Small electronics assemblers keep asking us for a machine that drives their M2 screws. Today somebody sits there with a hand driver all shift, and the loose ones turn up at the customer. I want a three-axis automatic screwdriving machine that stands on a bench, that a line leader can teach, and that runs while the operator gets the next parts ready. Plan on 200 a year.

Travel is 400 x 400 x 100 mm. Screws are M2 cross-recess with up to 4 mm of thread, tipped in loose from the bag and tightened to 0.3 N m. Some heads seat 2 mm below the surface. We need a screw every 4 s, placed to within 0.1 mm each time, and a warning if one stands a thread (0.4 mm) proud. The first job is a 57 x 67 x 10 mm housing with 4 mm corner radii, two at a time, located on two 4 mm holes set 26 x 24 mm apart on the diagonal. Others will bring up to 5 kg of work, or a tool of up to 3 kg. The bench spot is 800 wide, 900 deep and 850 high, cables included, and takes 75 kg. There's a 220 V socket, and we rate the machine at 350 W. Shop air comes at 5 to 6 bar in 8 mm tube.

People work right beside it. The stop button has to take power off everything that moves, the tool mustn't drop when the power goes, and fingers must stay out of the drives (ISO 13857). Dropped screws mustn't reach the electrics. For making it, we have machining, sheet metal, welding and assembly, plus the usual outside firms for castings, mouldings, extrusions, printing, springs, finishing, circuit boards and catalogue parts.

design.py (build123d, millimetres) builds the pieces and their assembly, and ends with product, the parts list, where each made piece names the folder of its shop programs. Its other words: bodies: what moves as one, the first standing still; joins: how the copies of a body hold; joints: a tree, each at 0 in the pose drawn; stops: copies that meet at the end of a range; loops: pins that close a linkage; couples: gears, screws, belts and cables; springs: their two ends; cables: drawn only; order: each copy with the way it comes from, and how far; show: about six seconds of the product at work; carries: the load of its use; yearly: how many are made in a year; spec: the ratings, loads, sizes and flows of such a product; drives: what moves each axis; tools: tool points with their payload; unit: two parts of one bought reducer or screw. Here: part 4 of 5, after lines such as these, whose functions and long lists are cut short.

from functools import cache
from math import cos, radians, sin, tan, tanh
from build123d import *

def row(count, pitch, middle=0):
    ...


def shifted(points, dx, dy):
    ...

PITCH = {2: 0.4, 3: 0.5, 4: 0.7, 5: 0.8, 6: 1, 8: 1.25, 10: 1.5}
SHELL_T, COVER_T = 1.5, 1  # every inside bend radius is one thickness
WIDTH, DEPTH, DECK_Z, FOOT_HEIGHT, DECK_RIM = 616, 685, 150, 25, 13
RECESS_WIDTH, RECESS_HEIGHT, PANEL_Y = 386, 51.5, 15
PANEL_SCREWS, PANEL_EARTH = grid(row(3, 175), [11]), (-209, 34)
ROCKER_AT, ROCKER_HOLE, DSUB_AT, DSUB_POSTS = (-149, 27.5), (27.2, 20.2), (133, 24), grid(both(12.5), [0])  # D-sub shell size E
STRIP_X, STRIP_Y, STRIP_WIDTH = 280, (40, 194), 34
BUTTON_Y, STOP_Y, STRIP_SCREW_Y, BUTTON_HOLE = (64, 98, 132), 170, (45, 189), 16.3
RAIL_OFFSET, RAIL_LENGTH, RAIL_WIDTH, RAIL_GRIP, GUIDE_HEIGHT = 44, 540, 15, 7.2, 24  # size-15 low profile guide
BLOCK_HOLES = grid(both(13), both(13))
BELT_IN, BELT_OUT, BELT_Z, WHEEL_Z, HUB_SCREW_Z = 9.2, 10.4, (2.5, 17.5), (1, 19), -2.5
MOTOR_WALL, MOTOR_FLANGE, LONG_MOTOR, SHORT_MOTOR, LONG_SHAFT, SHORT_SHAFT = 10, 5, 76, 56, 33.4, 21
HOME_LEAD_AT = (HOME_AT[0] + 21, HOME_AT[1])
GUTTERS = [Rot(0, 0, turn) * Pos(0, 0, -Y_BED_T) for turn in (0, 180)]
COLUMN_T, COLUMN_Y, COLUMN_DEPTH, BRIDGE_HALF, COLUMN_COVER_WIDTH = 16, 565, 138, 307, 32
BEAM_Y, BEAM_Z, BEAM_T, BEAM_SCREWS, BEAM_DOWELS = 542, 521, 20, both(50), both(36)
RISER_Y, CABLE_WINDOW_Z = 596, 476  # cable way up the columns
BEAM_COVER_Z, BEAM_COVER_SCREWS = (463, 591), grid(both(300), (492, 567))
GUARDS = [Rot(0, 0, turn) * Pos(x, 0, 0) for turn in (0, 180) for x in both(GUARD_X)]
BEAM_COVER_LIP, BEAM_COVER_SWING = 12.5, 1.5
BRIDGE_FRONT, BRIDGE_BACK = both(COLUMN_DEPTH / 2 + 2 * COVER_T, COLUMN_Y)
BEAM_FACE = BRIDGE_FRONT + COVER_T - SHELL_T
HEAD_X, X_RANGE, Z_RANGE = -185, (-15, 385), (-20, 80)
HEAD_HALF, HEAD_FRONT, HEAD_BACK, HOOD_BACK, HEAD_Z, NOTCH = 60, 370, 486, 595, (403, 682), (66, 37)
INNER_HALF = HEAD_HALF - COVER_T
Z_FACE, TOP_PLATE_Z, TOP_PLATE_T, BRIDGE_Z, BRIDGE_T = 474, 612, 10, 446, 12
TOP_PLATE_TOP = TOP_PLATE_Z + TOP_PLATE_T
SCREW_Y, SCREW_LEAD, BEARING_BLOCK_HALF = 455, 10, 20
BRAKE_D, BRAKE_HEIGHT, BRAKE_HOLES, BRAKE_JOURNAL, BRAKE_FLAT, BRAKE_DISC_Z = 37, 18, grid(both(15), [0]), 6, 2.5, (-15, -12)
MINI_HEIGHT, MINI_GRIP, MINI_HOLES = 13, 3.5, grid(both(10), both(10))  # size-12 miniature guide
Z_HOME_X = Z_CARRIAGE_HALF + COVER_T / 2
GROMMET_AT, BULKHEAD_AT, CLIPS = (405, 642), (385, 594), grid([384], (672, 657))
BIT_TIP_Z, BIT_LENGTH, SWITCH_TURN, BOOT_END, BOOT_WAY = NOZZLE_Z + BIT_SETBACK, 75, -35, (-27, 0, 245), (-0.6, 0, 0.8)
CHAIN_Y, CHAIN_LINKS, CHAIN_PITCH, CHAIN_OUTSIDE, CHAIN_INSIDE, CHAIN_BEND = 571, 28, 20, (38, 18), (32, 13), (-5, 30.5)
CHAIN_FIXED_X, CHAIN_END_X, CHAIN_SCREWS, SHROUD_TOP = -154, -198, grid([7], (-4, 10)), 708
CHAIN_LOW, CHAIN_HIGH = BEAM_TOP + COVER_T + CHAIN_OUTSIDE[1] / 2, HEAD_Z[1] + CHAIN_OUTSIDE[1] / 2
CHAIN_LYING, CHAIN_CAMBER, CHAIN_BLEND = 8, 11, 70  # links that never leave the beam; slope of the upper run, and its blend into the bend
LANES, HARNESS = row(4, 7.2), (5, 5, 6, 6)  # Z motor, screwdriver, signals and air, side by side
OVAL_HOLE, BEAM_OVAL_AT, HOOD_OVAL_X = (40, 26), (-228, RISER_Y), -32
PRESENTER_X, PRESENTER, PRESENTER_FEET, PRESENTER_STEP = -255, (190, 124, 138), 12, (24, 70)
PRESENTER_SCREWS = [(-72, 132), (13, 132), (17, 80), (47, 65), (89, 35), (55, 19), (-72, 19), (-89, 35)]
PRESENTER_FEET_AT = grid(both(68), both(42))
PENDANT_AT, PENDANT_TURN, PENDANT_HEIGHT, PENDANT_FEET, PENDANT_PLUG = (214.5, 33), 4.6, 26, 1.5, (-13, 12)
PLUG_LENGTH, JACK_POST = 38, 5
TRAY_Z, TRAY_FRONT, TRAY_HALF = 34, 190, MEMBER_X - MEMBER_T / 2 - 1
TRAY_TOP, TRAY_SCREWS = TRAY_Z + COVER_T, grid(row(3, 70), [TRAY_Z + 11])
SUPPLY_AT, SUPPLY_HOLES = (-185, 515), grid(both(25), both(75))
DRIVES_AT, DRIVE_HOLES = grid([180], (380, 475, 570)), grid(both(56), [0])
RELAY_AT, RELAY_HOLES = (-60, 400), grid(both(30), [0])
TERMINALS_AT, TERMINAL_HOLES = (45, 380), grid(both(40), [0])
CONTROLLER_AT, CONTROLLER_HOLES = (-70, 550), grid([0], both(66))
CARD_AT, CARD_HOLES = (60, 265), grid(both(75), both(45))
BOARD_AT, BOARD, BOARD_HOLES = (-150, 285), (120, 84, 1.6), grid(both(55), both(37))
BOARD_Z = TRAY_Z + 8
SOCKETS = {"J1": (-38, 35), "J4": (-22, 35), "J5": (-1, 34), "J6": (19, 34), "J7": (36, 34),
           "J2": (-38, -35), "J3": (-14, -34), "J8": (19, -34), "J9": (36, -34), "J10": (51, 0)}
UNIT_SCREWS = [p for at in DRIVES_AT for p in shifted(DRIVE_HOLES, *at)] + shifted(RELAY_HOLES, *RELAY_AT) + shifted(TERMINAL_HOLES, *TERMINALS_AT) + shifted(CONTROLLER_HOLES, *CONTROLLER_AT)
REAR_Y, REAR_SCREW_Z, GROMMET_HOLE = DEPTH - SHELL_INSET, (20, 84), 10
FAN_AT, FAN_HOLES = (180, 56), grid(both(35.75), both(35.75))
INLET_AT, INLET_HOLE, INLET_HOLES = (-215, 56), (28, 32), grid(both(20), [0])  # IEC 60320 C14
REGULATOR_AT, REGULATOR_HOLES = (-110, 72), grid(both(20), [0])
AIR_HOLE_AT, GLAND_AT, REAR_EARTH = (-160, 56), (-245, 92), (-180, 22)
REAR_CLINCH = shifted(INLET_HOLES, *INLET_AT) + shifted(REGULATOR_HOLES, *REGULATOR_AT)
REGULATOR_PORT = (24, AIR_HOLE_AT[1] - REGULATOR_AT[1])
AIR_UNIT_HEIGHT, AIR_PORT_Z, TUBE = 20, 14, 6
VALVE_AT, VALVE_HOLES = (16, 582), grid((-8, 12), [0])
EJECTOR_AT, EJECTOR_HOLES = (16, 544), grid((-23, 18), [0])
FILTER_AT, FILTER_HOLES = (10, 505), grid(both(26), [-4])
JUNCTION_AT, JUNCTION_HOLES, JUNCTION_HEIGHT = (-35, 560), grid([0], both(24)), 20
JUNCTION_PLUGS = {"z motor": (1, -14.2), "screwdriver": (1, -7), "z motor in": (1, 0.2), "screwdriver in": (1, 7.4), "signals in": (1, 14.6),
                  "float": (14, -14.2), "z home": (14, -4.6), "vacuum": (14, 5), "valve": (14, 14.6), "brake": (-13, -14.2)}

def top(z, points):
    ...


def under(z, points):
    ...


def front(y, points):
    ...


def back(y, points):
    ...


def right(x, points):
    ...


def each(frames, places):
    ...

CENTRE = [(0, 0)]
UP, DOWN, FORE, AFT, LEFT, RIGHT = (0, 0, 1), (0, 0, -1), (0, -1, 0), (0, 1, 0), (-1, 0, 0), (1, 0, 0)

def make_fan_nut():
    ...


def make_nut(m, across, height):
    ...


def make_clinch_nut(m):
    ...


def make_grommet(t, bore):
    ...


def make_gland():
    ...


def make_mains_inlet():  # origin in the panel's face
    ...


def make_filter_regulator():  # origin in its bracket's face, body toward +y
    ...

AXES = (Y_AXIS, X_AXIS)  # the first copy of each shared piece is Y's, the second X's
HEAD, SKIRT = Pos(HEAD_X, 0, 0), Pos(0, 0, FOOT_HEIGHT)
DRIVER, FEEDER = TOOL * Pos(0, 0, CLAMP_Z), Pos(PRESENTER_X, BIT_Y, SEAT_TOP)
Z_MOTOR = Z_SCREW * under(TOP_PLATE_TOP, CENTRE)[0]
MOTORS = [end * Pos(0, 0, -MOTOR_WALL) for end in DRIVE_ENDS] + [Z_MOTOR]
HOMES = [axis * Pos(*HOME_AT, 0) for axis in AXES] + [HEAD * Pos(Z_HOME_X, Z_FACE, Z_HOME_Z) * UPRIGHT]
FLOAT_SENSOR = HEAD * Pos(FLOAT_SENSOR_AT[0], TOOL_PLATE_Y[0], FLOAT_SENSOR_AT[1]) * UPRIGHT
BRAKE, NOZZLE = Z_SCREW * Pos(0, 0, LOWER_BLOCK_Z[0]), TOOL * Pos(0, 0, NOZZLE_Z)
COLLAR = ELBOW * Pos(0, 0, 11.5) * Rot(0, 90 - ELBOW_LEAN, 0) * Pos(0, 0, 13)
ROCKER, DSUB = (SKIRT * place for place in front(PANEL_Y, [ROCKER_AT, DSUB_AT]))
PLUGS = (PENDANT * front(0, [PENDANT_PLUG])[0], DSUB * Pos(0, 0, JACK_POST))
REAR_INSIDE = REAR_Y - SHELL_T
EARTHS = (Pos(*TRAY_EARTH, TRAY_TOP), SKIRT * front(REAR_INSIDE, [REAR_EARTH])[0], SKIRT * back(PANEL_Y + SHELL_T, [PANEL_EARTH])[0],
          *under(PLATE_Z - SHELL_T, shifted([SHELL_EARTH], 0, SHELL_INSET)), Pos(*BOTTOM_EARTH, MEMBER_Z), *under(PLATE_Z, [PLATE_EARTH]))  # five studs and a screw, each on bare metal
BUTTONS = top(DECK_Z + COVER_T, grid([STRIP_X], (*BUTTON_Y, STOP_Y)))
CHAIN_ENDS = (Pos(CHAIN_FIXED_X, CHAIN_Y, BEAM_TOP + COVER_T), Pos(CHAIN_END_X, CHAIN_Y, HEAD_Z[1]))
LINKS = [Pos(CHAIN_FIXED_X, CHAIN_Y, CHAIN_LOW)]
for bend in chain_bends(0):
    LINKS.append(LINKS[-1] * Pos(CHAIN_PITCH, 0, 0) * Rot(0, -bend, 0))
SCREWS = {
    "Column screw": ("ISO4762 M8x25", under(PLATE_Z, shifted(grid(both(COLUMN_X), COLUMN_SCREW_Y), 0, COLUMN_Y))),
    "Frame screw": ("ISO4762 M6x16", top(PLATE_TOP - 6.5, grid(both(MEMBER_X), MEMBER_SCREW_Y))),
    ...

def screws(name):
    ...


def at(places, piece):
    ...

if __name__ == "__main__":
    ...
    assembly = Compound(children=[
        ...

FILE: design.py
        *at(each([SKIRT], front(REAR_INSIDE - 25, shifted(FAN_HOLES, *FAN_AT))), make_fan_nut()),  # Fan nut
        SKIRT * back(REAR_Y, [INLET_AT])[0] * make_mains_inlet(),  # Mains inlet-1
        SKIRT * Pos(REGULATOR_AT[0], REAR_Y, REGULATOR_AT[1]) * make_filter_regulator(),  # Filter regulator-1
        SKIRT * back(REAR_Y, [AIR_HOLE_AT])[0] * make_grommet(SHELL_T, TUBE + 0.4),  # Rear grommet-1
        SKIRT * back(REAR_Y, [GLAND_AT])[0] * make_gland(),  # Gland-1
        SKIRT * front(REAR_INSIDE, [GLAND_AT])[0] * make_nut(12, 18, 6),  # Gland nut-1
        *at(under(TRAY_Z, UNIT_SCREWS) + front(REAR_INSIDE - COVER_T, TRAY_SCREWS), make_clinch_nut(4)),  # Tray clinch nut
        *at(back(BRIDGE_FRONT + 2 * COVER_T, BEAM_COVER_SCREWS) + front(BRIDGE_BACK - 2 * COVER_T, BEAM_COVER_SCREWS), make_clinch_nut(3)),  # Column clinch nut
        *at(each(CHAIN_ENDS, under(-COVER_T, CHAIN_SCREWS)), make_clinch_nut(3)),  # Chain clinch nut
        *at(each([HEAD], right(-INNER_HALF, CLIPS)), make_clinch_nut(3)),  # Clip clinch nut
        *at(each([SKIRT], back(PANEL_Y + SHELL_T + COVER_T, PANEL_SCREWS)), make_clinch_nut(3)),  # Panel clinch nut
        *at(each([SKIRT], front(REAR_INSIDE, REAR_CLINCH)), make_clinch_nut(3)),  # Rear clinch nut

        *screws("Column screw"),  # Column screw
        *screws("Frame screw"),  # Frame screw
        *screws("Hanger screw"),  # Hanger screw
        *screws("Beam screw"),  # Beam screw
        *screws("Rail screw"),  # Rail screw
        *screws("Carriage screw"),  # Carriage screw
        *screws("Anchor screw"),  # Anchor screw
        *screws("Belt clamp screw, thread lock"),  # Belt clamp screw, thread lock
        *screws("Motor screw"),  # Motor screw
        *screws("Pulley set screw, thread lock"),  # Pulley set screw, thread lock
        *screws("Tensioner screw"),  # Tensioner screw
        *screws("Y jack screw"),  # Y jack screw
        *screws("X jack screw"),  # X jack screw
        *screws("Pulley bracket screw"),  # Pulley bracket screw
        *screws("Gutter screw"),  # Gutter screw
        *screws("Home switch screw, nylon patch"),  # Home switch screw, nylon patch
        *screws("Flag screw, thread lock"),  # Flag screw, thread lock
        *screws("Side plate screw"),  # Side plate screw
        *screws("Table screw"),  # Table screw
        *screws("Fixture screw"),  # Fixture screw
        *screws("End block screw"),  # End block screw
        *screws("Y cover screw"),  # Y cover screw
        *screws("Y skirt screw"),  # Y skirt screw
        *screws("Column cover screw"),  # Column cover screw
        *screws("Beam cover screw"),  # Beam cover screw
        *screws("Beam top screw"),  # Beam top screw
        *screws("Guard screw"),  # Guard screw
        *screws("Bridge screw"),  # Bridge screw
        *screws("Back plate screw"),  # Back plate screw
        *screws("Top plate screw"),  # Top plate screw
        *screws("Z rail screw"),  # Z rail screw
        *screws("Bearing block screw"),  # Bearing block screw
        *screws("Bearing cap screw, thread lock"),  # Bearing cap screw, thread lock
        *screws("Ball nut screw"),  # Ball nut screw
        *screws("Brake screw"),  # Brake screw
        *screws("Z carriage screw"),  # Z carriage screw
        *screws("Tool plate screw"),  # Tool plate screw
        *screws("Float rail screw"),  # Float rail screw
        *screws("Float plate screw"),  # Float plate screw
        *screws("Float sensor screw, nylon patch"),  # Float sensor screw, nylon patch
        *screws("Float flag screw, thread lock"),  # Float flag screw, thread lock
        *screws("Spring bracket screw"),  # Spring bracket screw
        *screws("Clamp screw"),  # Clamp screw
        *screws("Nozzle bracket screw"),  # Nozzle bracket screw
        *screws("Nozzle set screw, thread lock"),  # Nozzle set screw, thread lock
        *screws("Clamp cap screw, nylon patch"),  # Clamp cap screw, nylon patch
        *screws("Driver set screw, nylon patch"),  # Driver set screw, nylon patch
        *screws("Spring rod"),  # Spring rod
        *screws("Air unit screw, nylon patch"),  # Air unit screw, nylon patch
        *screws("Junction screw, nylon patch"),  # Junction screw, nylon patch
        *screws("Head cover screw, thread lock"),  # Head cover screw, thread lock
        *screws("Shroud screw, thread lock"),  # Shroud screw, thread lock
        *screws("Chain screw, nylon patch"),  # Chain screw, nylon patch
        *screws("Shell screw"),  # Shell screw
        *screws("Bottom screw"),  # Bottom screw
        *screws("Rear screw"),  # Rear screw
        *screws("Panel screw"),  # Panel screw
        *screws("Strip screw"),  # Strip screw
        *screws("Tray screw"),  # Tray screw
        *screws("Earth screw"),  # Earth screw
        *screws("Supply screw"),  # Supply screw
        *screws("Unit screw"),  # Unit screw
        *screws("Board screw"),  # Board screw
        *screws("Fan screw"),  # Fan screw
        *screws("Inlet screw"),  # Inlet screw
        *screws("Seat screw"),  # Seat screw
        *screws("Hold-down screw"),  # Hold-down screw
        *screws("Locating block screw"),  # Locating block screw
        *screws("Presenter screw"),  # Presenter screw
    ])


# ================================================================ the product
ALUMINIUM, SHEET, STAINLESS, PHENOLIC = "aluminium 6061-T6", "aluminium 5052-H32", "stainless steel 304", "phenolic laminate"
SHAFT_STEEL, BRASS, GALVANISED, SPRING_STEEL, FREE_STAINLESS = "steel C45", "brass C360", "galvanised steel DX51D", "spring steel", "stainless steel 303"
WHITE, BLUE, YELLOW, BRIGHT, ORANGE = "#dde1e6 paint", "#123c8c paint", "#dfb31c anodised aluminium", "anodised aluminium", "#c8591c plastic"
MADE = {
    (ALUMINIUM, BRIGHT): ["Base plate", "Side member", "Y bed", "Bed hanger", "Y carriage", "Table side plate", "Cover end block", "Idler", "Pulley bracket", "Belt anchor", "Belt clamp",
                          "X carriage", "Lower bridge", "Z back plate", "Head top plate", "Fixed bearing block", "Support bearing block", "Z carriage"],
    (ALUMINIUM, YELLOW): ["Column", "X beam", "Table plate", "Tool plate", "Spring bracket", "Float plate", "Driver clamp", "Clamp cap", "Nozzle bracket", "Presenter plate"],
    (SHEET, WHITE): ["Shell front", "Shell side", "Rear cover", "Bottom cover", "Column cover", "Beam front cover", "Belt baffle", "Beam top cover", "Beam rear cover", "Head cover", "Head hood", "Chain shroud"],
    (SHEET, BLUE): ["Front panel"],
    (SHEET, "#2f6fd0 paint"): ["Button strip"],
    (STAINLESS, "stainless steel"): ["Deck skin", "Y cover", "Home flag", "Z flag", "Float flag", "Tensioner", "Bearing cap", "Stop sleeve"],
    (SHAFT_STEEL, "blackened steel"): ["Idler pin"],
    (BRASS, "nickel"): ["Nozzle", "Nozzle cap"],
    (FREE_STAINLESS, "stainless steel"): ["Nozzle sleeve"],
    (GALVANISED, "zinc steel"): ["Tray", "Belt guard", "Screw gutter"],
    (PHENOLIC, ORANGE): ["Fixture", "Locating block"],
    (SPRING_STEEL, "blackened steel"): ["Float spring", "Balance spring", "Sleeve spring"],
    ("FR4", "green plastic"): ["Interface board"],
}


def bought(name, finish, material, grams=None, threads=None):
    piece = {"bought": name, "finish": finish, "material": material, "grams": grams, "threads": threads}
    return {word: value for word, value in piece.items() if value}


def point(place, x=0, y=0, z=0):
    return [round(v, 3) for v in (place * Pos(x, y, z)).position]


def threads(places, d, length, male=False, pitch=None):
    return [{"male": male, "d": d, "pitch": pitch or PITCH[d], "from": point(place), "to": point(place, z=-length)} for place in places]


GUIDE_15 = f"linear guide EGH15, size 15 profile rail {RAIL_LENGTH} long with two blocks"
GUIDE_Z, GUIDE_FLOAT = (f"linear guide MGN12H, size 12 profile rail {length} long with one block" for length in (170, 70))
AXIS_MOTOR = "stepper motor NEMA 23, 57 x 76, 2.0 N m, 5 A, 1.7 mH, 24 V, long shaft, keyed socket"
LIFT_MOTOR = "stepper motor NEMA 23, 57 x 56, 1.2 N m, 5.6 A, 0.65 mH, 24 V, keyed socket"
BRAKE_UNIT, PULLEY_BEARING = "spring-applied power-off brake 37 x 18, 0.24 N m, 24 V 5 W, D-bore 6", "flanged ball bearing MF148ZZ, 8 x 14 x 4"
BALL_SCREW = "ball screw 1210 with flanged nut, 12 mm, lead 10, ends machined"
SCREWDRIVER = "inline electric screwdriver, brushless motor 24 V 50 W with planetary gearbox and clutch, 0.1 to 1.2 N m, 1000 rpm"
FEEDER_UNIT = "rotary screw presenter for M2, with its disc motor and light beam, 24 V 10 W"
PENDANT_UNIT = "teach pendant with 320 x 240 display and keypad, 24 V 3 W"
ROCKER_UNIT, STOP_UNIT = "two-pole snap-in rocker switch 250 V 16 A", "emergency stop button 16 mm, latching, 2 NC, 24 V 3 A"
LEVELLER, ELBOW_UNIT, UNION = "levelling foot 50 x M10 with rubber pad", "push-in swivel elbow M5 for 6 mm tube", "push-in bulkhead union M12 x 1 for 6 mm tube"
BOUGHT = {
    "Foot": bought(LEVELLER, "chrome", "steel", 110, threads(top(43, CENTRE), 10, 25, True)),
    "Foot pad": bought(LEVELLER, "black rubber", "rubber NBR"),
    "Rail": bought(GUIDE_15, "steel", "bearing steel 100Cr6", 650),
    "Guide block": bought(GUIDE_15, "steel", "bearing steel 100Cr6", 150, threads(top(GUIDE_HEIGHT, BLOCK_HOLES), 4, 6)),
    "Z rail": bought(GUIDE_Z, "steel", "bearing steel 100Cr6", 110),
    "Z guide block": bought(GUIDE_Z, "steel", "bearing steel 100Cr6", 54, threads(top(MINI_HEIGHT, MINI_HOLES), 3, 3.6)),
    "Float rail": bought(GUIDE_FLOAT, "steel", "bearing steel 100Cr6", 45),
    "Float guide block": bought(GUIDE_FLOAT, "steel", "bearing steel 100Cr6", 54, threads(top(MINI_HEIGHT, MINI_HOLES), 3, 3.6)),
    "Axis motor": bought(AXIS_MOTOR, "black paint", "steel", 780),
    "Axis rotor": bought(AXIS_MOTOR, "steel", "steel", 320),
    "Z motor": bought(LIFT_MOTOR, "black paint", "steel", 500),
    "Z rotor": bought(LIFT_MOTOR, "steel", "steel", 200),
    "Z brake": bought(BRAKE_UNIT, "blackened steel", "steel", 110),
    "Z brake disc": bought(BRAKE_UNIT, "steel", "steel", 10),
    **{f"Pulley bearing {ring}": bought(PULLEY_BEARING, "steel", "bearing steel 100Cr6") for ring in ("inner", "outer")},
    "Pulley": bought("timing pulley HTD 3M, 20 teeth, 15 wide, bore 8", "aluminium", ALUMINIUM, None, threads(right(9, [(0, HUB_SCREW_Z)]) + back(9, [(0, HUB_SCREW_Z)]), 4, 5)),
    "Belt": bought("toothed belt HTD 3M, 3 mm pitch, 15 wide, 1020 long, polyurethane with steel cords", "black rubber", "TPU", 45),
    "Bumper": bought("polyurethane bumper 10 x 10, 90 Shore A, with M4 stud", "black rubber", "TPU", 2, threads(top(0, CENTRE), 4, 7, True)),
    **{name: bought("photoelectric fork home switch, 6 mm slot, NPN, 24 V 15 mA", "black plastic", "PC", 5) for name in ("Home switch", "Float sensor")},
    "Ball screw": bought(BALL_SCREW, "steel", "steel", 150, threads(top(21.5, CENTRE), 8, 8.5, True, 1)),
    "Ball nut": bought(BALL_SCREW, "steel", "steel", 120),
    "Bearing lock nut": bought("self-locking bearing nut M8 x 1", "blackened steel", "steel", None, threads(top(7, CENTRE), 8, 7, pitch=1)),
    "Bearing shim": bought("precision shim ring 8 x 12, 0.05 to 0.12 thick", "stainless steel", "stainless spring steel 301"),
    "Coupling": bought("flexible disc clamp coupling 25 x 25, bores 8 and 6", "aluminium", ALUMINIUM, 30),
    "Nest pin": bought("half-length grooved pin 4 x 16, ISO 8745", "steel", "steel"),
    "Spring post": bought("extension spring post M4", "stainless steel", STAINLESS, None, threads(top(0, CENTRE), 4, 7, True)),
    **{name: bought("cable drag chain 18 x 38, pitch 20, R38, with end brackets and strain-relief combs", "black plastic", "PA6", 5) for name in ("Chain fixed end", "Chain link", "Chain moving end")},
    "Hose clip": bought("spring hose clip with M3 stud", "chrome", "stainless spring steel 301", None, threads(top(0, CENTRE), 3, 5, True)),
    "Bulkhead union": bought(UNION, "#2a9be0 plastic", "PBT-GF30", None, threads(top(0, CENTRE), 12, 7, True, 1)),
    "Bulkhead nut": bought("panel nut M12 x 1", "nickel", "brass C360", None, threads(top(4, CENTRE), 12, 4, pitch=1)),
    "Head grommet": bought("split strain-relief grommet for a 5 mm cable, 10 mm hole in 1 mm sheet", "black rubber", "rubber EPDM"),
    "Rear grommet": bought("grommet for a 10 mm hole in 1.5 mm sheet", "black rubber", "rubber EPDM"),
    "Oval grommet": bought("oval grommet 40 x 26", "black rubber", "rubber EPDM"),
    "Lead plug": bought("split plug for a 3 mm lead in an 11 mm hole", "black rubber", "rubber EPDM"),
    "Solenoid valve": bought("3/2 solenoid valve, 6 mm push-in ports, 24 V 2.5 W", "aluminium", ALUMINIUM, 80),
    "Vacuum ejector": bought("vacuum ejector, 1.0 nozzle, -88 kPa at 5 bar, with silencer", "dark grey plastic", "PBT-GF30", 40),
    "Vacuum filter": bought("vacuum filter with vacuum switch, NPN, 24 V 40 mA", "light grey plastic", "PC", 50),
    "Junction block": bought("junction block with ten keyed plugs and sockets, 24 V 6 A", "green plastic", "PA6 V0", 30),
    "Nozzle elbow": bought(ELBOW_UNIT, "black plastic", "brass C360", 7, threads(top(0, CENTRE), 5, 2.5, True)),
    "Elbow collar": bought(ELBOW_UNIT, "#232f9c plastic", "acetal (POM)"),
    "Driver shell": bought(SCREWDRIVER, "#f07f28 plastic", "ABS", 70),
    "Driver lever": bought(SCREWDRIVER, "black plastic", "ABS"),
    "Driver switch": bought(SCREWDRIVER, "#b8342c plastic", "ABS"),
    "Driver boot": bought(SCREWDRIVER, "black plastic", "PVC"),
    "Driver motor": bought(SCREWDRIVER, "zinc steel", "steel", 160),
    "Driver gear case": bought(SCREWDRIVER, "blackened steel", "steel", 130),
    "Driver spindle": bought(SCREWDRIVER, "steel", "steel", 80),
    "Bit": bought("driver bit PH0, 4 mm half-moon shank, 75 long, hardened 60 HRC", "steel", "tool steel O1"),
    "Presenter body": bought(FEEDER_UNIT, "#b4b0aa paint", "steel", 2100, threads(front(2 - PRESENTER[1] / 2, PRESENTER_SCREWS) + back(PRESENTER[1] / 2 - 2, PRESENTER_SCREWS), 3, 5)),
    "Presenter side": bought(FEEDER_UNIT, "#17151b paint", "steel", 290),
    "Presenter base": bought(FEEDER_UNIT, "black plastic", "PA6", None, threads(under(0, PRESENTER_FEET_AT), 4, 10)),
    "Presenter lid": bought(FEEDER_UNIT, "stainless steel", STAINLESS),
    "Presenter switch": bought(FEEDER_UNIT, "black plastic", "PA6"),
    "Presenter track": bought(FEEDER_UNIT, "stainless steel", STAINLESS),
    "Presenter brush": bought(FEEDER_UNIT, "black plastic", "PA6"),
    "Presenter gate": bought(FEEDER_UNIT, "stainless steel", STAINLESS),
    "Presenter disc guide": bought(FEEDER_UNIT, "stainless steel", STAINLESS),
    "Presenter disc": bought(FEEDER_UNIT, "steel", "steel"),
    "Pendant": bought(PENDANT_UNIT, "#e6e8ea plastic", "ABS", 450, threads(front(0, shifted(DSUB_POSTS, *PENDANT_PLUG)), 3, 5)),
    "Pendant screen": bought(PENDANT_UNIT, "#62666b plastic", "glass"),
    "Pendant keypad": bought(PENDANT_UNIT, "#7fb0ee plastic", "PC"),
    "Pendant plug": bought("D-sub 15 HD plug with thumb screws, moulded on the pendant cable", "#cfc8b4 plastic", "PVC", 25, threads(top(0, DSUB_POSTS), 3, 3.5, True)),
    "Pendant socket": bought("D-sub 15 HD panel socket", "zinc steel", "steel", 8, threads(top(0, DSUB_POSTS), 3, 3)),
    "Jack post": bought("D-sub jack post M3", "nickel", "brass C360", None, threads(top(0, CENTRE), 3, 5, True) + threads(top(JACK_POST, CENTRE), 3, 4.2)),
    "Rocker switch": bought(ROCKER_UNIT, "black plastic", "PA6 V0"),
    "Rocker key": bought(ROCKER_UNIT, "#b01418 plastic", "PC V0"),
    "Push button": bought("metal push button 16 mm, 1 NO, 24 V 2 A", "chrome", STAINLESS, 15, threads(top(0, CENTRE), 16, 14, True, 1)),
    "Stop button": bought(STOP_UNIT, "#e8a018 plastic", "PA6 V0", 15, threads(top(0, CENTRE), 16, 14, True, 1)),
    "Stop button cap": bought(STOP_UNIT, "#b3141e plastic", "PA6 V0"),
    "Button nut": bought("panel nut M16 x 1", "nickel", "brass C360", None, threads(top(3, CENTRE), 16, 3, pitch=1)),
    "Power supply": bought("enclosed power supply 220 V AC to 24 V 14.6 A, 350 W", "aluminium", ALUMINIUM, 760, threads(under(0, SUPPLY_HOLES), 4, 6)),
    "Stepper drive": bought("two-phase microstep drive DM556, 24 V, 5.6 A peak, with enable input", "black paint", ALUMINIUM, 280),
    "Power relay": bought("flange power relay, 2 NO 30 A, coil 24 V 2 W", "black plastic", "PBT-GF30 V0", 90),
    "Terminal block": bought("fused distribution terminal block, 6 poles, 25 A", "dark grey plastic", "PA6 V0", 70),
    "Driver controller": bought("screwdriver controller 24 V 3 A, with start input and torque-reached output", "black paint", ALUMINIUM, 260),
    "Motion card": bought("three-axis motion card, step and direction, 16 inputs, 8 outputs, 24 V 5 W", "green plastic", "FR4", 160),
    "Earth lug": bought("ring terminal M4", "tin", "copper"),
    "Fan": bought("fan 80 x 25, 24 V 2 W", "black plastic", "PBT-GF30 V0", 80),
    "Mains inlet": bought("IEC C14 mains inlet with T4A fuse, 250 V 10 A", "black plastic", "PA6 V0", 25),
    "Filter regulator": bought("miniature air filter regulator with gauge, 0.05 to 0.7 MPa, 8 mm supply tube", "light grey paint", ALUMINIUM, 180),
}
STANDARD = {
    "ISO4035 M10": ["Foot nut"], "ISO4035 M8x1": ["Nozzle nut"], "ISO4035 M12x1.5": ["Gland nut"], "ISO4032 M5": ["Rod nut"], "ISO4032 M4": ["Earth nut"],
    "ISO2338 6x16": ["Column dowel", "Beam dowel", "Fixture dowel", "Head dowel", "Tool plate dowel", "Tray keeper pin"], "ISO2338 6x40": ["Hanger dowel"],
    "ISO2338 3x12": ["Anchor dowel", "Nozzle bracket dowel"], "ISO10511 M4": ["Fan nut"],
    "BEARING 686": ["Idler bearing inner", "Idler bearing outer"], "BEARING 608": ["Z bearing inner", "Z bearing outer"], "DIN6799 5": ["Idler clip"],
    "CLINCH M3": ["Column clinch nut", "Chain clinch nut", "Clip clinch nut", "Panel clinch nut", "Rear clinch nut"], "CLINCH M4": ["Tray clinch nut"],
    "STANDOFF M3x8": ["Standoff"], "STUD M4x12": ["Earth stud"], "ISO7089 M4": ["Tensioner washer"], "ISO7089 M5": ["Seat washer"], "FOOT 8x5": ["Z bumper"], "GLAND M12": ["Gland"],
}
BRIGHT_SCREWS = ("Y cover screw", "Y skirt screw", "Presenter screw", "Spring rod", "Head cover screw, thread lock", "Column cover screw")


def copies(name, *numbers):
    return [f"{name}-{n}" for n in numbers]


def upto(name, last, first=1):
    return copies(name, *range(first, last + 1))


def one(*names):
    return [f"{name}-1" for name in names]


def every(*names):
    return [copy for name in names for copy in upto(name, len(SCREWS[name][1]))]


def share(name, n, parts=2):
    """The n-th of so many equal shares of a kind of screw."""
    count = len(SCREWS[name][1]) // parts
    return upto(name, n * count, (n - 1) * count + 1)


def carriage_copies(n):
    return [*upto("Guide block", 4 * n, 4 * n - 3), f"Belt anchor-{n}", *upto("Belt clamp", 2 * n, 2 * n - 1), f"Anchor dowel-{n}", f"Home flag-{n}", *upto("Bumper", 4 * n, 4 * n - 3),
            *share("Carriage screw", n), *share("Anchor screw", n), *share("Belt clamp screw, thread lock", n), *share("Flag screw, thread lock", n, 3)]


DRIVER_PARTS = one("Driver shell", "Driver lever", "Driver switch", "Driver boot", "Driver motor", "Driver gear case")
PRESENTER_PARTS = one("Presenter body", "Presenter base", "Presenter lid", "Presenter switch", "Presenter track", "Presenter brush", "Presenter gate", "Presenter disc guide", "Presenter disc") + upto("Presenter side", 2)
BELT_AXES = ((1, "y", FORE, RIGHT, UP), (2, "x", RIGHT, UP, FORE))  # copy, joint, and the ways along, across and off the bed
FREE_LINKS = range(CHAIN_LYING, CHAIN_LINKS - 1)
CHAIN_BODIES = ["frame"] * CHAIN_LYING + [f"chain {k}" for k in FREE_LINKS] + ["head"]
BODIES = {
    "frame": one("Base plate"),
    "table": [*carriage_copies(1), *one("Y carriage", "Table plate", "Fixture"), *upto("Table side plate", 2), *upto("Fixture dowel", 2), *upto("Nest pin", 4),
              *every("Side plate screw", "Table screw", "Fixture screw")],
    "head": [*carriage_copies(2), *one("X carriage", "Lower bridge", "Z back plate", "Head top plate", "Z motor", "Z brake", "Fixed bearing block", "Support bearing block", "Bearing cap",
                                       "Head cover", "Head hood", "Chain shroud", "Bulkhead union", "Bulkhead nut", "Head grommet", "Solenoid valve", "Vacuum ejector", "Vacuum filter", "Junction block", "Chain moving end"),
             *upto("Head dowel", 4), *upto("Z rail", 2), *upto("Z bearing outer", 3), *upto("Z bumper", 4), *upto("Hose clip", 2), *upto("Clip clinch nut", 2), *copies("Spring post", 3, 4),
             *copies("Chain clinch nut", 3, 4), "Oval grommet-2", "Home switch-3", *upto("Balance spring", 2), *share("Home switch screw, nylon patch", 3, 3), *share("Motor screw", 3, 3), *share("Chain screw, nylon patch", 2),
             *every("Bridge screw", "Back plate screw", "Top plate screw", "Z rail screw", "Bearing block screw", "Brake screw", "Bearing cap screw, thread lock", "Air unit screw, nylon patch", "Junction screw, nylon patch", "Head cover screw, thread lock", "Shroud screw, thread lock")],
    "z screw": [*one("Z rotor", "Coupling", "Ball screw", "Bearing shim", "Bearing lock nut", "Z brake disc"), *upto("Z bearing inner", 3)],
    "slide": [*one("Z carriage", "Ball nut", "Z flag", "Tool plate", "Float rail", "Spring bracket", "Float sensor"), *upto("Z guide block", 2), *upto("Tool plate dowel", 2),
              *upto("Spring post", 2), *upto("Stop sleeve", 2), *upto("Rod nut", 2), *upto("Float spring", 2), *share("Flag screw, thread lock", 3, 3),
              *every("Ball nut screw", "Z carriage screw", "Tool plate screw", "Float rail screw", "Float sensor screw, nylon patch", "Spring bracket screw", "Spring rod")],
    "driver": [*one("Float guide block", "Float plate", "Float flag", "Driver clamp", "Clamp cap", "Nozzle bracket", "Nozzle", "Nozzle cap", "Sleeve spring", "Nozzle nut", "Nozzle elbow", "Elbow collar"),
               *DRIVER_PARTS, *upto("Nozzle bracket dowel", 2),
               *every("Float plate screw", "Float flag screw, thread lock", "Clamp screw", "Nozzle bracket screw", "Nozzle set screw, thread lock", "Clamp cap screw, nylon patch", "Driver set screw, nylon patch")],
    "sleeve": one("Nozzle sleeve"),
    "spindle": one("Driver spindle", "Bit"),
    "presenter disc": one("Presenter disc"),
    **{f"{axis} pulley": [f"Axis rotor-{n}", f"Pulley-{n}", f"Pulley bearing inner-{n}", *share("Pulley set screw, thread lock", n)] for n, axis, *_ in BELT_AXES},
    **{f"{axis} idler": [f"Idler-{n}", *upto("Idler bearing outer", 2 * n, 2 * n - 1)] for n, axis, *_ in BELT_AXES},
    **{CHAIN_BODIES[k]: [f"Chain link-{k}"] for k in FREE_LINKS},
}

PRESSED = {
    **{f"{host}-{n}": [f"{name}-{n}"] for n in (1, 2) for host, name in (
        ("Column", "Column dowel"), ("Side member", "Tray keeper pin"), ("Belt anchor", "Anchor dowel"), ("Pulley bracket", "Pulley bearing outer"), ("Axis rotor", "Pulley bearing inner"))},
    "Nozzle bracket-1": upto("Nozzle bracket dowel", 2), "X beam-1": upto("Beam dowel", 4), "Y bed-1": upto("Hanger dowel", 2) + ["Lead plug-1"], "Table plate-1": upto("Fixture dowel", 2), "Fixture-1": upto("Nest pin", 4),
    "Z back plate-1": copies("Head dowel", 1, 2), "X carriage-1": copies("Head dowel", 3, 4), "Z carriage-1": upto("Tool plate dowel", 2),
    "Tensioner-1": ["Idler pin-1"], "Tensioner-2": ["Idler pin-2"], "Idler-1": copies("Idler bearing outer", 1, 2), "Idler-2": copies("Idler bearing outer", 3, 4),
    "Idler pin-1": copies("Idler bearing inner", 1, 2), "Idler pin-2": copies("Idler bearing inner", 3, 4), "Ball screw-1": ["Z bearing inner-3"], "Support bearing block-1": ["Z bearing outer-3"],
    "Tray-1": upto("Tray clinch nut", 15) + upto("Standoff", 8) + ["Earth stud-1"], "Rear cover-1": upto("Rear clinch nut", 4) + ["Earth stud-2"],
    "Column cover-1": copies("Column clinch nut", 1, 2, 5, 6), "Column cover-2": copies("Column clinch nut", 3, 4, 7, 8),
    "Beam top cover-1": copies("Chain clinch nut", 1, 2), "Head hood-1": copies("Chain clinch nut", 3, 4), "Head cover-1": upto("Clip clinch nut", 2),
    "Front panel-1": ["Earth stud-3"], "Shell front-1": ["Earth stud-4"], "Bottom cover-1": upto("Panel clinch nut", 3) + ["Earth stud-5"],
}


# ---------------------------------------------------------------- order of assembly
def put(names, way=None, travel=60):
    names = [names] if isinstance(names, str) else names
    return {"put": names, "from": list(way), "travel": travel} if way else {"put": names}


def against(way):
    return tuple(-v for v in way)


def drive_in(*kinds, only=None):
    """Steps that put screws in along their own axes."""
    ways = {}
    for name in only or every(*kinds):
        kind, n = name.rsplit("-", 1)
        standard, places = SCREWS[kind]
        way = tuple(round(v, 4) + 0 for v in places[int(n) - 1].z_axis.direction)
        ways.setdefault((kind, way, int(standard.split("x")[1]) + 10), []).append(name)
    return [put(names, way, travel) for (_, way, travel), names in ways.items()]


def aside(name, steps, way, travel):
    """Builds a group on the bench, then fits it."""
    return [{"group": name, "steps": steps}, put("@" + name, way, travel)]


def pinned(host, pins, side, way, travel=60):
    """Presses pins into a bare piece, its back on the anvil, then fits it."""
    return aside(f"pinned {host.lower()}", [put(one(host)), put(pins, side)], way, travel)


def bearing(name, n):
    return [f"{name} inner-{n}", f"{name} outer-{n}"]


def belt_axis_steps(n, axis, along, across, off):
    carriage = [put(f"{axis.upper()} carriage-1"), put(f"Home flag-{n}", against(off)), *drive_in(only=share("Flag screw, thread lock", n, 3)),
                put(upto("Bumper", 4 * n - 2, 4 * n - 3), against(along)), put(upto("Bumper", 4 * n, 4 * n - 1), along)]
    if axis == "x":
        carriage.append(put(copies("Head dowel", 3, 4), UP))
        guards = [put(upto("Belt guard", len(GUARDS)), off), *drive_in("Guard screw")]
        blocks = [put(copies("Guide block", 7, 8), LEFT, 190), put(copies("Guide block", 5, 6), LEFT, 130)]
    else:
        guards = [put("Lead plug-1", DOWN, 20), put(upto("Screw gutter", len(GUTTERS)), DOWN), *drive_in("Gutter screw")]
        blocks = [put(copies("Guide block", 1, 2), FORE, 190), put(copies("Guide block", 3, 4), FORE, 130)]
    return [*aside(f"{axis} motor", [put([f"Axis motor-{n}", f"Axis rotor-{n}"]), put(f"Pulley-{n}", off), *drive_in(only=share("Pulley set screw, thread lock", n))], against(off), 60),
            *drive_in(only=share("Motor screw", n, 3)),
            *aside(f"{axis} pulley bracket", [put(f"Pulley bracket-{n}"), put(bearing("Pulley bearing", n), against(off))], off, 60), *drive_in(only=share("Pulley bracket screw", n)),
            *aside(f"{axis} tensioner", [put(f"Tensioner-{n}"), put(f"Idler pin-{n}", off), put(bearing("Idler bearing", 2 * n - 1), off), put(f"Idler-{n}", off),
                                         put(bearing("Idler bearing", 2 * n), off), put(f"Idler clip-{n}", against(along), 25)], off, 60),
            put(upto("Tensioner washer", 2 * n, 2 * n - 1), off, 30), {"put": [f"Belt-{n}"], "in_place": "wound"},  # laid slack round both wheels
            *aside(f"{axis} anchor", [put(f"Belt anchor-{n}"), put(f"Anchor dowel-{n}", off), put(upto("Belt clamp", 2 * n, 2 * n - 1), against(across)),
                                      *drive_in(only=share("Belt clamp screw, thread lock", n))], off, 60),  # tightened once on the belt
            *drive_in(f"{axis.upper()} jack screw"), *drive_in(only=share("Tensioner screw", n)),  # the belt is tensioned, then locked
            put(f"Home switch-{n}", off), *drive_in(only=share("Home switch screw, nylon patch", n, 3)), *guards,
            put(upto("Rail", 2 * n, 2 * n - 1), off), *drive_in(only=share("Rail screw", n)), *blocks,
            *aside(f"{axis} carriage", carriage, off, 60), *drive_in(only=share("Carriage screw", n) + share("Anchor screw", n))]


ORDER = [
    put("Base plate-1"),
    *[step for n in (1, 2) for step in aside(f"side member {n}", [put(f"Side member-{n}"), put(f"Tray keeper pin-{n}", RIGHT)], DOWN, 60)], *drive_in("Frame screw"),
    *aside("y unit", [put("Y bed-1"), *belt_axis_steps(*BELT_AXES[0]), put(upto("Hanger dowel", 2), UP), put(upto("Bed hanger", 2), UP)], DOWN, 160), *drive_in("Hanger screw"),
    put("Deck skin-1", UP), put("Button strip-1", UP), *drive_in("Strip screw"),
    put(upto("Push button", 3), UP), put(one("Stop button", "Stop button cap"), UP), put(upto("Button nut", 4), DOWN, 40),
    put(upto("Cover end block", 2), UP), *drive_in("End block screw"), put(upto("Table side plate", 2), UP), *drive_in("Side plate screw"),
    *pinned("Table plate", upto("Fixture dowel", 2), UP, UP), *drive_in("Table screw"), *pinned("Fixture", upto("Nest pin", 4), UP, UP), *drive_in("Fixture screw"),
    put("Y cover-1", FORE, DEPTH), *drive_in("Y cover screw", "Y skirt screw"),

    # The bridge is joined on the bench, each column sliding onto the beam's pins from its side, and goes on and off the base as one.
    *aside("bridge", [put("X beam-1"), put(copies("Beam dowel", 1, 2), LEFT), put(copies("Beam dowel", 3, 4), RIGHT), *belt_axis_steps(*BELT_AXES[1]),
                      *aside("left column", [put("Column-1"), put("Column dowel-1", DOWN)], LEFT, 30),
                      *aside("right column", [put("Column-2"), put("Column dowel-2", DOWN)], RIGHT, 30), *drive_in("Beam screw")], UP, 60),
    *[{"put": share("Column screw", n), "path": [(0, 0, -35), (side * 60, 0, 0)]} for n, side in ((1, -1), (2, 1))],  # fed in from the side; the key passes outside the member
    *[step for n, way in ((1, LEFT), (2, RIGHT)) for step in aside(f"column cover {n}", [
        put(f"Column cover-{n}"), put(upto("Column clinch nut", 2 * n, 2 * n - 1), AFT, 10), put(upto("Column clinch nut", 2 * n + 4, 2 * n + 3), FORE, 10)], way, 60)],
    *drive_in("Column cover screw"),
    *aside("beam cover", [put("Beam top cover-1"), put(copies("Chain clinch nut", 1, 2), DOWN, 10), put("Oval grommet-1", UP)], UP, 60),
    *drive_in("Beam top screw"),

    *aside("z unit", [
        put("Z back plate-1"), put(copies("Head dowel", 1, 2), UP), put(upto("Z rail", 2), FORE), *drive_in("Z rail screw"), put(upto("Z guide block", 2), DOWN, 90),
        put("Home switch-3", FORE), *drive_in(only=share("Home switch screw, nylon patch", 3, 3)),
        *aside("ball screw", [
            put(one("Ball screw", "Ball nut")), *pinned("Z carriage", upto("Tool plate dowel", 2), FORE, DOWN, 80), *drive_in("Ball nut screw"),
            *aside("fixed bearing", [put("Fixed bearing block-1"), put(bearing("Z bearing", 1), UP), put("Bearing shim-1", UP), put(bearing("Z bearing", 2), UP), put("Bearing cap-1", UP),
                                     *drive_in("Bearing cap screw, thread lock"), put(copies("Z bumper", 3, 4), DOWN)], UP, 60),
            put("Bearing lock nut-1", UP), put("Coupling-1", UP),
            *aside("support bearing", [put("Support bearing block-1"), put(bearing("Z bearing", 3), UP), put(copies("Z bumper", 1, 2), UP)], DOWN, 60)], FORE, 60),
        *drive_in("Bearing block screw", "Z carriage screw"), put(one("Z brake", "Z brake disc"), DOWN, 30), *drive_in("Brake screw"),
        put("Head top plate-1", UP), *drive_in(only=upto("Top plate screw", 2))], UP, 240),  # the top plate hangs it on the carriage's pins
    *drive_in(only=upto("Top plate screw", 5, 3)), put("Lower bridge-1", DOWN), *drive_in("Back plate screw", "Bridge screw"),
    put("Z flag-1", RIGHT), *drive_in(only=share("Flag screw, thread lock", 3, 3)),
    put(one("Z motor", "Z rotor"), UP), *drive_in(only=share("Motor screw", 3, 3)),
    put(one("Solenoid valve", "Vacuum ejector", "Vacuum filter", "Junction block"), UP), *drive_in("Air unit screw, nylon patch", "Junction screw, nylon patch"),

    *aside("tool slide", [
        put("Tool plate-1"), put("Float rail-1", FORE), *drive_in("Float rail screw"), put("Float guide block-1", DOWN, 80), put("Float plate-1", FORE), *drive_in("Float plate screw"),
        put("Float sensor-1", FORE), *drive_in("Float sensor screw, nylon patch"),
        *aside("clamp", [put("Driver clamp-1"), put("Float flag-1", LEFT), *drive_in("Float flag screw, thread lock")], DOWN, 60), *drive_in("Clamp screw"),
        *aside("nozzle bracket", [put("Nozzle bracket-1"), put(upto("Nozzle bracket dowel", 2), UP)], DOWN, 60), *drive_in("Nozzle bracket screw"),
        put(upto("Float spring", 2), UP), put("Spring bracket-1", UP, 90), *drive_in("Spring bracket screw"),
        *[step for n in (1, 2) for step in aside(f"spring rod {n}", [put(f"Spring rod-{n}"), put(f"Stop sleeve-{n}", UP, 130)], DOWN, 130)],
        put(upto("Rod nut", 2), UP)], FORE, 100),
    *drive_in("Tool plate screw"), put(upto("Spring post", 4), FORE), put(upto("Balance spring", 2), FORE),
    put("Nozzle-1", DOWN, 30), put("Nozzle nut-1", UP, 15), *drive_in("Nozzle set screw, thread lock"), put(one("Nozzle elbow", "Elbow collar"), LEFT),
    *aside("screwdriver", [put(DRIVER_PARTS + ["Driver spindle-1"]), put("Bit-1", DOWN)], UP, 130), put("Clamp cap-1", FORE), *drive_in("Clamp cap screw, nylon patch", "Driver set screw, nylon patch"),
    put("Sleeve spring-1", DOWN, 30), put("Nozzle sleeve-1", DOWN, 30), put("Nozzle cap-1", DOWN, 30),

    *aside("hood", [put("Head hood-1"), put(copies("Chain clinch nut", 3, 4), DOWN, 10), put("Oval grommet-2", UP)], UP, 90),
    *aside("head cover", [put("Head cover-1"), put(upto("Clip clinch nut", 2), RIGHT, 10), put(upto("Hose clip", 2), LEFT), put("Head grommet-1", LEFT),
                          put("Bulkhead union-1", LEFT), put("Bulkhead nut-1", RIGHT, 15)], UP, 300), *drive_in("Head cover screw, thread lock"),
    put(one("Chain fixed end", "Chain moving end"), AFT, 100), *drive_in("Chain screw, nylon patch"),
    *[{"put": [link], "in_place": "opened"} for link in upto("Chain link", CHAIN_LINKS - 2)],  # their cheeks spring over the pins
    put("Chain shroud-1", UP, 110), *drive_in("Shroud screw, thread lock"),
    {"group": "beam front", "steps": [put("Beam front cover-1"), put("Belt baffle-1", AFT)]},
    put("@beam front", point(Rot(0, 0, -BEAM_COVER_SWING), 1), WIDTH + 20) | {"turn": {"at": (-BRIDGE_HALF, BEAM_FACE + SHELL_T, BEAM_Z), "axis": UP, "angle": -BEAM_COVER_SWING}},
    put("Beam rear cover-1", AFT, 100), *drive_in("Beam cover screw"),

    *aside("shell", [put("Shell front-1"), put(upto("Shell side", 2), AFT), put("Earth stud-4", UP), put("Earth lug-4", DOWN, 20), put("Earth nut-4", DOWN, 20)], DOWN, 130),
    *drive_in("Shell screw"), put("Earth lug-6", DOWN, 130), *drive_in("Earth screw"),
    *aside("bottom", [put("Bottom cover-1"), put(upto("Panel clinch nut", 3), AFT, 10), put("Front panel-1", FORE), *drive_in("Panel screw"),
                      put("Earth stud-3", FORE), put("Earth lug-3", AFT), put("Earth nut-3", AFT), put("Earth stud-5", DOWN), put("Earth lug-5", UP), put("Earth nut-5", UP),
                      put("Pendant socket-1", AFT, 20), put(upto("Jack post", 2), FORE), put(one("Rocker switch", "Rocker key"), FORE)], DOWN, 70), *drive_in("Bottom screw"),
    *[step for n in range(1, 5) for step in aside(f"foot {n}", [put([f"Foot-{n}", f"Foot pad-{n}"]), put(f"Foot nut-{n}", UP)], DOWN, 30)],
    *aside("electrics", [
        put("Tray-1"), put(upto("Tray clinch nut", 12), DOWN, 10), put(upto("Tray clinch nut", 15, 13), FORE, 10),
        put(upto("Standoff", 8) + ["Earth stud-1"], DOWN, 20), put("Earth lug-1", UP), put("Earth nut-1", UP),
        put(one("Power supply", "Power relay", "Terminal block", "Driver controller", "Motion card", "Interface board") + upto("Stepper drive", 3), UP),
        *drive_in("Supply screw", "Unit screw", "Board screw"),
        *aside("rear", [put("Rear cover-1"), put(upto("Rear clinch nut", 4), FORE, 10), put("Earth stud-2", AFT), put("Earth lug-2", FORE), put("Earth nut-2", FORE),
                        put("Fan-1", FORE), put(one("Mains inlet", "Filter regulator", "Rear grommet", "Gland"), AFT), put("Gland nut-1", FORE),
                        *drive_in("Fan screw", "Inlet screw"), put(upto("Fan nut", 4), FORE, 20)], AFT, 60), *drive_in("Tray screw")], AFT, DEPTH - TRAY_FRONT), *drive_in("Rear screw"),

    put("Presenter plate-1", LEFT, 200), put(upto("Seat washer", 2), UP, 20), *drive_in("Seat screw"),
    put(copies("Locating block", 1, 4), UP, 30), *drive_in(only=copies("Locating block screw", 1, 2, 7, 8)),
    *aside("presenter", [put(PRESENTER_PARTS), *drive_in("Presenter screw")], LEFT, 220),  # it is sold with these screws in
    put(copies("Locating block", 2, 3), LEFT, 30), *drive_in(only=upto("Locating block screw", 6, 3)), *drive_in("Hold-down screw"),
    put(one("Pendant", "Pendant screen", "Pendant keypad"), UP), put("Pendant plug-1", tuple(PLUGS[0].z_axis.direction)), put("Pendant plug-2", FORE),
]


# ---------------------------------------------------------------- cables and hoses
def laid(body, d, *corners):
    """Points and directions of a run through corners, each bent at 3.3 diameters."""
    corners = [Vector(c) for c in corners]
    ways = [(b - a).normalized() for a, b in zip(corners, corners[1:])]
    run = [(corners[0], ways[0])]
    for corner, before, after in zip(corners[1:], ways, ways[1:]):
        lead = 3.3 * d * tan(radians(before.get_angle(after)) / 2)
        run += [(corner - before * lead, before), (corner + after * lead, after)]
    return [[body, [round(v, 1) for v in p], [round(v, 3) for v in way]] for p, way in run + [(corners[-1], ways[-1])]]


def hung(body, *points):
    """A free run: its direction at each point but the first and last is from the one before to the one after."""
    return [[body, list(p), [round(v, 3) for v in (Vector(b) - Vector(a)).normalized()]] for a, p, b in zip(points, points[1:], points[2:])]


def cable(d, colour, *runs):
    return {"d": d, "finish": colour + " plastic", "through": [p for run in runs for p in run]}


def wire(d, colour, *corners, body="frame"):
    return cable(d, colour, laid(body, d, *corners))


def over(p, z):
    return (p[0], p[1], z)


def jumper(d, colour, a, b, z, body="frame"):
    """From one terminal up to height z, across, and down onto another."""
    return wire(d, colour, a, over(a, z), over(b, z), b, body=body)


def looped(d, colour, start, x, *end):
    """From the tray back to a tie under the base plate, then forward: the loop lets the tray draw out with the lead on."""
    return wire(d, colour, start, over(start, LOOP_Z[0]), (x, LOOP_Y, LOOP_Z[0]), (x, LOOP_Y, LOOP_Z[1]), (x, TRAY_FRONT + 20, LOOP_Z[1]), *end)


def to_head(d, lane, *start):
    """From the base up the left column, behind the beam, through the chain and down into the hood."""
    riser, drop = RISER_Y + lane, HEAD_X + HOOD_OVAL_X - 2
    in_link = lambda k, x: [CHAIN_BODIES[k], point(LINKS[k], x, lane), [round(v, 3) for v in LINKS[k].x_axis.direction]]
    return [*laid("frame", d, *start, (-RISER_X, riser, 100), (-RISER_X, riser, CABLE_WINDOW_Z), (BEAM_OVAL_AT[0], riser, CABLE_WINDOW_Z),
                  (BEAM_OVAL_AT[0], riser, CHAIN_LOW), (BEAM_OVAL_AT[0] + 22, riser, CHAIN_LOW)),
            in_link(0, 0), in_link(CHAIN_LYING - 1, 0), *[in_link(k, CHAIN_PITCH / 2) for k in FREE_LINKS[::2]],
            in_link(-1, CHAIN_PITCH), ["head", (drop, CHAIN_Y + lane, CHAIN_HIGH - 21), DOWN]]


def terminal(unit, x, y, z):
    return (unit[0] + x, unit[1] + y, TRAY_TOP + z)


def socket(name):
    return (BOARD_AT[0] + SOCKETS[name][0], BOARD_AT[1] + SOCKETS[name][1], BOARD_Z + BOARD[2])


def supply(x):
    return terminal(SUPPLY_AT, x, -100, 18)


def drive(n, x):
    return terminal(DRIVES_AT[n], x, -31, 22)


def card(x, y=43):
    return (CARD_AT[0] + x, CARD_AT[1] + y, BOARD_Z + 13.6)


def busbar(k, y):
    return terminal(TERMINALS_AT, row(6, 11)[k], y, 15)


def home_lead(n):
    """Through the bed and into the switch."""
    return [point(AXES[n], HOME_LEAD_AT[0] + 2, HOME_LEAD_AT[1], z) for z in (-37, 2)] + [point(HOMES[n], 11, 0, 2)]


def in_head(x, y, z):
    return (HEAD_X + x, y, z)


def junction(plug, above=0):
    x, y = JUNCTION_PLUGS[plug]
    return in_head(JUNCTION_AT[0] + x, JUNCTION_AT[1] + y, TOP_PLATE_TOP + JUNCTION_HEIGHT + above)


RISER_X, AIR_Z, PORT_HEIGHT, LOOP_Y, LOOP_Z = 296, TOP_PLATE_TOP + AIR_PORT_Z, FOOT_HEIGHT + INLET_AT[1], 635, (90, 126)
INLET_BACK, GLAND_Z, EARTH = REAR_Y - 28, FOOT_HEIGHT + GLAND_AT[1], "#7fb030"
LUGS, Y_PLUG = [point(place, 13, 0, 5) for place in EARTHS], point(MOTORS[0], -32.5, 0, 8 - LONG_MOTOR)
# Rails:  220 V AC, 2 A: fused inlet - two-pole rocker - power supply.
#         24 V, 14.6 A: supply - fused terminal block - motion card (0.3 A with the pendant), interface board (1 A).
#         24 V switched, two 30 A contacts in series: power relay - three stepper drives (3 A each from the rail), the screwdriver controller (3 A) and the fan (0.1 A).
#         24 V stop line, 0.7 A: K1 on the interface board - power relay's coil, Z brake, presenter.
# Earth:  inlet - rear cover - tray; from the tray to the supply, to front panel and bottom cover, and to base plate and shell.
#         Each wire has a ring terminal of its own; one is drawn at each point
# Cores:  a supply lead holds its return too, and a signal lead all the cores of its plug; each is drawn as one sheath without its plug or ties
# Motors: X, Y and Z each from its own DM556 (5.6 A peak) by 4 x 0.75 mm2; step, direction and enable from the motion card. The screwdriver from its controller.
# Stop:   one contact of the stop button (J2) feeds latch relay K1, which the reset button (J3) picks up; the other feeds the stop line through K1's second pole.
#         Either alone cuts axes, screwdriver, presenter and fan, and lets the brake close. The card also withdraws the drives' enable,
#         and refuses to start if the switched rail, read back at J4, has stayed live.
# Inputs: X home J6, Y home J7; Z home, float sensor and vacuum switch by the head's junction block and J5; presenter ready J8; torque reached J9; start and pause J3.
# Outputs: valve and Z brake J5, screwdriver start J9 (only while X and Y stand still). J10 carries all of them to the motion card.
# Plugs:  no lead fits another's socket on the interface board, but for the two home switches, whose pins are alike.
# Service: every lead in the head unplugs at the junction block, behind the chain shroud; the air tube unplugs at the regulator before the tray is drawn.
CABLES = [
    wire(5, "brown", (INLET_AT[0] - 6, INLET_BACK, PORT_HEIGHT), (-221, 425, PORT_HEIGHT), (-180, 425, LOOP_Z[0]), (-180, LOOP_Y, LOOP_Z[0]), (-180, LOOP_Y, LOOP_Z[1]),
         (-180, 170, LOOP_Z[1]), (-154, 95, 57.5), point(ROCKER, -5, 5, -28)),
    looped(5, "brown", supply(-41), -170, (-144, 95, 47.5), point(ROCKER, 5, -5, -28)),
    wire(3, EARTH, (INLET_AT[0] + 7, INLET_BACK, PORT_HEIGHT), (-208, 640, PORT_HEIGHT), (LUGS[1][0], 640, LUGS[1][2]), LUGS[1]),
    wire(3, EARTH, point(EARTHS[1], 17, 0, 3), (-145, 679, LUGS[1][2]), (-145, 650, LUGS[1][2]), (-116, 630, 62), (-116, 420, 62), over(LUGS[0], 62), LUGS[0]),
    wire(3, EARTH, point(EARTHS[0], 17, 0, 3), point(EARTHS[0], 30, 0, 3), point(EARTHS[0], 30, 0, 45), over(supply(-28), 80), supply(-28)),
    looped(3, EARTH, LUGS[0], -140, (LUGS[2][0], 60, 108), (LUGS[2][0], 60, LUGS[2][2]), LUGS[2]),
    looped(3, EARTH, LUGS[0], -146, (LUGS[5][0], 110, 116), (LUGS[5][0], 85, LUGS[5][2]), LUGS[5]),
    jumper(3, EARTH, LUGS[5], LUGS[3], 116),
    wire(3, EARTH, LUGS[2], (LUGS[2][0], LUGS[4][1], LUGS[2][2]), over(LUGS[4], LUGS[2][2]), LUGS[4]),
    jumper(6, "red", supply(25), busbar(0, 5), 94),
    jumper(5, "red", busbar(1, 5), terminal(RELAY_AT, 16, -8, 40), 95),
    *[jumper(4, "red", terminal(RELAY_AT, 16 - 8 * n, 9, 40), drive(n, 12), 92) for n in range(3)],
    jumper(4, "red", terminal(RELAY_AT, -10, 9, 40), terminal(CONTROLLER_AT, -10, -50, 35), 92),
    jumper(3, "red", busbar(2, -5), socket("J1"), 84),
    jumper(3, "red", busbar(3, -5), card(-10), 72),
    *[wire(2, colour, start, over(start, 86), (100 + dx, 620, 86), (FAN_AT[0] + dx, 630, PORT_HEIGHT), (FAN_AT[0] + dx, REAR_INSIDE - 23, PORT_HEIGHT))
      for colour, start, dx in (("red", terminal(RELAY_AT, -5, 9, 40), -3), ("black", busbar(5, 5), 3))],  # the fan stops with the drives
    *[jumper(4, "grey", card(55 - 15 * n), drive(n, -30), 80) for n in range(3)],
    jumper(3, "blue", socket("J4"), terminal(RELAY_AT, -16, -8, 40), 90),
    jumper(3, "grey", socket("J9"), terminal(CONTROLLER_AT, -25, -50, 35), 88),
    jumper(1, "grey", socket("J10"), (CARD_AT[0] - 73, CARD_AT[1], BOARD_Z + 10.6), 66),  # ribbon
    looped(4, "grey", card(55, -43), DSUB_AT[0], (DSUB_AT[0], 70, FOOT_HEIGHT + DSUB_AT[1]), point(DSUB, z=-11.5)),
    looped(4, "yellow", socket("J2"), 124, (200, STOP_Y, 88), (STRIP_X, STOP_Y, 88), point(BUTTONS[-1], z=-32)),
    *[looped(3, "grey", socket("J3"), x, (200, y, 92), (STRIP_X, y, 92), point(button, z=-28)) for x, y, button in zip(row(3, 5, 112), BUTTON_Y, BUTTONS)],
    # Y motor and home switch
    looped(5, "black", drive(0, 32), 98, (98, 170, 106), (98, 170, Y_PLUG[2]), (0, 170, Y_PLUG[2]), Y_PLUG),
    wire(3, "black", socket("J7"), over(socket("J7"), 80), (-110, LOOP_Y - 40, 80), (HOME_LEAD_AT[1], LOOP_Y - 40, 80), *home_lead(0)),
    # X motor, up the right column, and home switch, up the left
    wire(5, "black", drive(2, 32), over(drive(2, 32), 100), (200, 400, 100), (240, 400, 100), (240, RISER_Y, 100), (RISER_X, RISER_Y, 100), (RISER_X, RISER_Y, CABLE_WINDOW_Z), (175, RISER_Y, CABLE_WINDOW_Z),
         point(MOTORS[1], -65, 0, 8 - LONG_MOTOR), point(MOTORS[1], -32.5, 0, 8 - LONG_MOTOR)),
    wire(3, "black", socket("J6"), over(socket("J6"), 100), (-240, RISER_Y - 17, 100), (-RISER_X, RISER_Y - 17, 100), (-RISER_X, RISER_Y - 17, CABLE_WINDOW_Z), (-250, RISER_Y - 17, CABLE_WINDOW_Z), *home_lead(1)),
    # through the chain: Z motor, screwdriver, signals, air
    cable(5, "black", to_head(5, LANES[0], drive(1, 32), over(drive(1, 32), 84), (-150, 350, 84), (-200, RISER_Y + LANES[0], 100)), [["head", junction("z motor in"), DOWN]]),
    cable(5, "black", to_head(5, LANES[1], terminal(CONTROLLER_AT, -22, 50, 35), terminal(CONTROLLER_AT, -22, 50, 57), (-130, 420, 100), (-200, 420, 100), (-200, RISER_Y + LANES[1], 100)),
          [["head", junction("screwdriver in"), DOWN]]),
    wire(5, "black", junction("z motor"), junction("z motor", 28), in_head(-51, 500, 670), in_head(-51, SCREW_Y, 670), point(Z_MOTOR, -32.5, 0, 8 - SHORT_MOTOR), body="head"),
    cable(5, "black", laid("head", 5, junction("screwdriver"), junction("screwdriver", 18), in_head(-43, 520, 660), in_head(-41, GROMMET_AT[0] + 70, 646), in_head(-41, GROMMET_AT[0] + 50, 646)),
          [["head", in_head(-38, GROMMET_AT[0] + 18, GROMMET_AT[1]), FORE], ["head", in_head(-56, *GROMMET_AT), LEFT], ["head", in_head(-64, *GROMMET_AT), LEFT]],
          hung("head", in_head(-70, 408, 644), in_head(-97, 385, 622), in_head(-112, 352, 594), in_head(-88, 330, 594), in_head(-60, 330, 598), in_head(-40, 330, 592)),
          [["driver", point(DRIVER, *BOOT_END), against(BOOT_WAY)]]),
    cable(6, "black", to_head(6, LANES[2], socket("J5"), over(socket("J5"), 100), (-200, RISER_Y + LANES[2], 100)), [["head", junction("signals in"), DOWN]]),
    cable(6, "black", to_head(6, LANES[3], (REGULATOR_AT[0] - 20, REAR_Y + REGULATOR_PORT[0], PORT_HEIGHT), (AIR_HOLE_AT[0], REAR_Y + REGULATOR_PORT[0], PORT_HEIGHT),
                              (AIR_HOLE_AT[0], 662, PORT_HEIGHT), (-200, RISER_Y + LANES[3], 100)),
          [["head", in_head(VALVE_AT[0] - 28, VALVE_AT[1], AIR_Z), RIGHT], ["head", in_head(VALVE_AT[0] - 20, VALVE_AT[1], AIR_Z), RIGHT]]),
    # in the head: valve - ejector - filter - bulkhead union, with a loop that lets the cover lift clear; and the leads to the junction block
    wire(6, "blue", in_head(0, VALVE_AT[1] - 4, AIR_Z), in_head(0, EJECTOR_AT[1] + 3, AIR_Z), body="head"),
    wire(6, "white", in_head(0, EJECTOR_AT[1] - 3, AIR_Z), in_head(0, FILTER_AT[1] + 4, AIR_Z), body="head"),
    wire(6, "white", in_head(FILTER_AT[0] - 25, FILTER_AT[1] + 4, AIR_Z), in_head(-41, FILTER_AT[1] + 4, AIR_Z), in_head(-41, 422, AIR_Z), in_head(-20, 379, AIR_Z),
         in_head(44, 379, AIR_Z), in_head(44, 379, 530), in_head(0, 379, 530), in_head(-10, *BULKHEAD_AT), in_head(-56, *BULKHEAD_AT), body="head"),
    jumper(3, "black", junction("valve"), in_head(VALVE_AT[0] + 23, VALVE_AT[1], TOP_PLATE_TOP + 44), 678, "head"),
    jumper(3, "black", junction("vacuum"), in_head(FILTER_AT[0], FILTER_AT[1], TOP_PLATE_TOP + 40), 674, "head"),
    wire(3, "black", point(HOMES[2], 11, 0, 2), in_head(Z_HOME_X, Z_FACE - 2, 602), in_head(Z_HOME_X, 412, 602), in_head(Z_HOME_X, 412, 668), in_head(Z_HOME_X, 495, 668),
         over(junction("z home"), 668), junction("z home"), body="head"),
    cable(3, "black", laid("slide", 3, point(FLOAT_SENSOR, 11, 0, 2), point(FLOAT_SENSOR, 19, 0, 2), in_head(-33, 402, 405), in_head(-33, 396, 435)),
          [["slide", in_head(-20, 392, 490), UP], ["head", in_head(24, 392, 548), UP]],
          laid("head", 3, in_head(0, 405, 600), in_head(0, 405, 630), in_head(36, 420, 654), in_head(36, 490, 654), in_head(-15, 490, 654), junction("float", 12), junction("float"))),
    wire(2, "black", point(BRAKE, -BRAKE_D / 2, 0, -7), point(BRAKE, -26, 0, -7), point(BRAKE, -26, 0, 7), point(BRAKE, -54, 0, 7), in_head(-54, SCREW_Y, 602), in_head(-54, 418, 602),
         in_head(-54, 418, 656), in_head(-54, 520, 656), junction("brake", 14), junction("brake"), body="head"),
    # vacuum hose, bowed forward for slack at the bottom of Z
    cable(6, "white", [["head", in_head(-HEAD_HALF - 8, *BULKHEAD_AT), LEFT], ["head", in_head(-HEAD_HALF - 13, *BULKHEAD_AT), LEFT], ["head", in_head(-100, 364, 567), (-0.1, -0.6, -0.8)]],
          hung("driver", in_head(-100, 364, 567), in_head(-77, 288, 459), in_head(-62, 288, 386), in_head(-43, 316, 311), point(COLLAR)), laid("driver", 6, point(COLLAR, z=6), point(COLLAR, z=-4))),
    # presenter lead, round the base's left side to the gland
    cable(4, "black", [["frame", point(FEEDER, -PRESENTER[0] / 2, -20, 44), LEFT]], hung("frame", (-360, 310, 203), (-378, 312, 190), (-387, 320, 170), (-380, 345, 157), (-368, 400, 150), (-345, 460, 135)),
          laid("frame", 4, (-345, 460, 135), (-325, 520, 120), (-325, 725, GLAND_Z), (GLAND_AT[0], 725, GLAND_Z), (GLAND_AT[0], 300, GLAND_Z), over(socket("J8"), 100), socket("J8"))),
    # pendant cable, coiled on the bench
    cable(6, "#b5ae98", [["frame", point(PLUGS[0], z=PLUG_LENGTH), tuple(PLUGS[0].z_axis.direction)]],
          hung("frame", (207, -12, 170), (205, -36, 144), (199, -43, 112), (183, -45, 82), (155, -45, 53), (117, -40, 28), (72, -27, 11), (27, -15, 3.5), (-8, -3, 3.2), (-44, 26, 3.2), (-69, 72, 3.2),
               (-90, 122, 3.2), (-125, 122, 3.2), (-124, 76, 3.2), (-92, 29, 4), (-48, 0, 8), (-8, 6, 9.6), (63, 23, 9.6), (126, 72, 4), (120, 125, 3.2), (72, 125, 3.2), (55, 72, 3.2), (58, 20, 3.2),
               (67, -14, 4), (86, -42, 13), (110, -58, 30), (128, -50, 44), (137, -28, 52)), [["frame", point(PLUGS[1], z=PLUG_LENGTH), AFT]]),
]
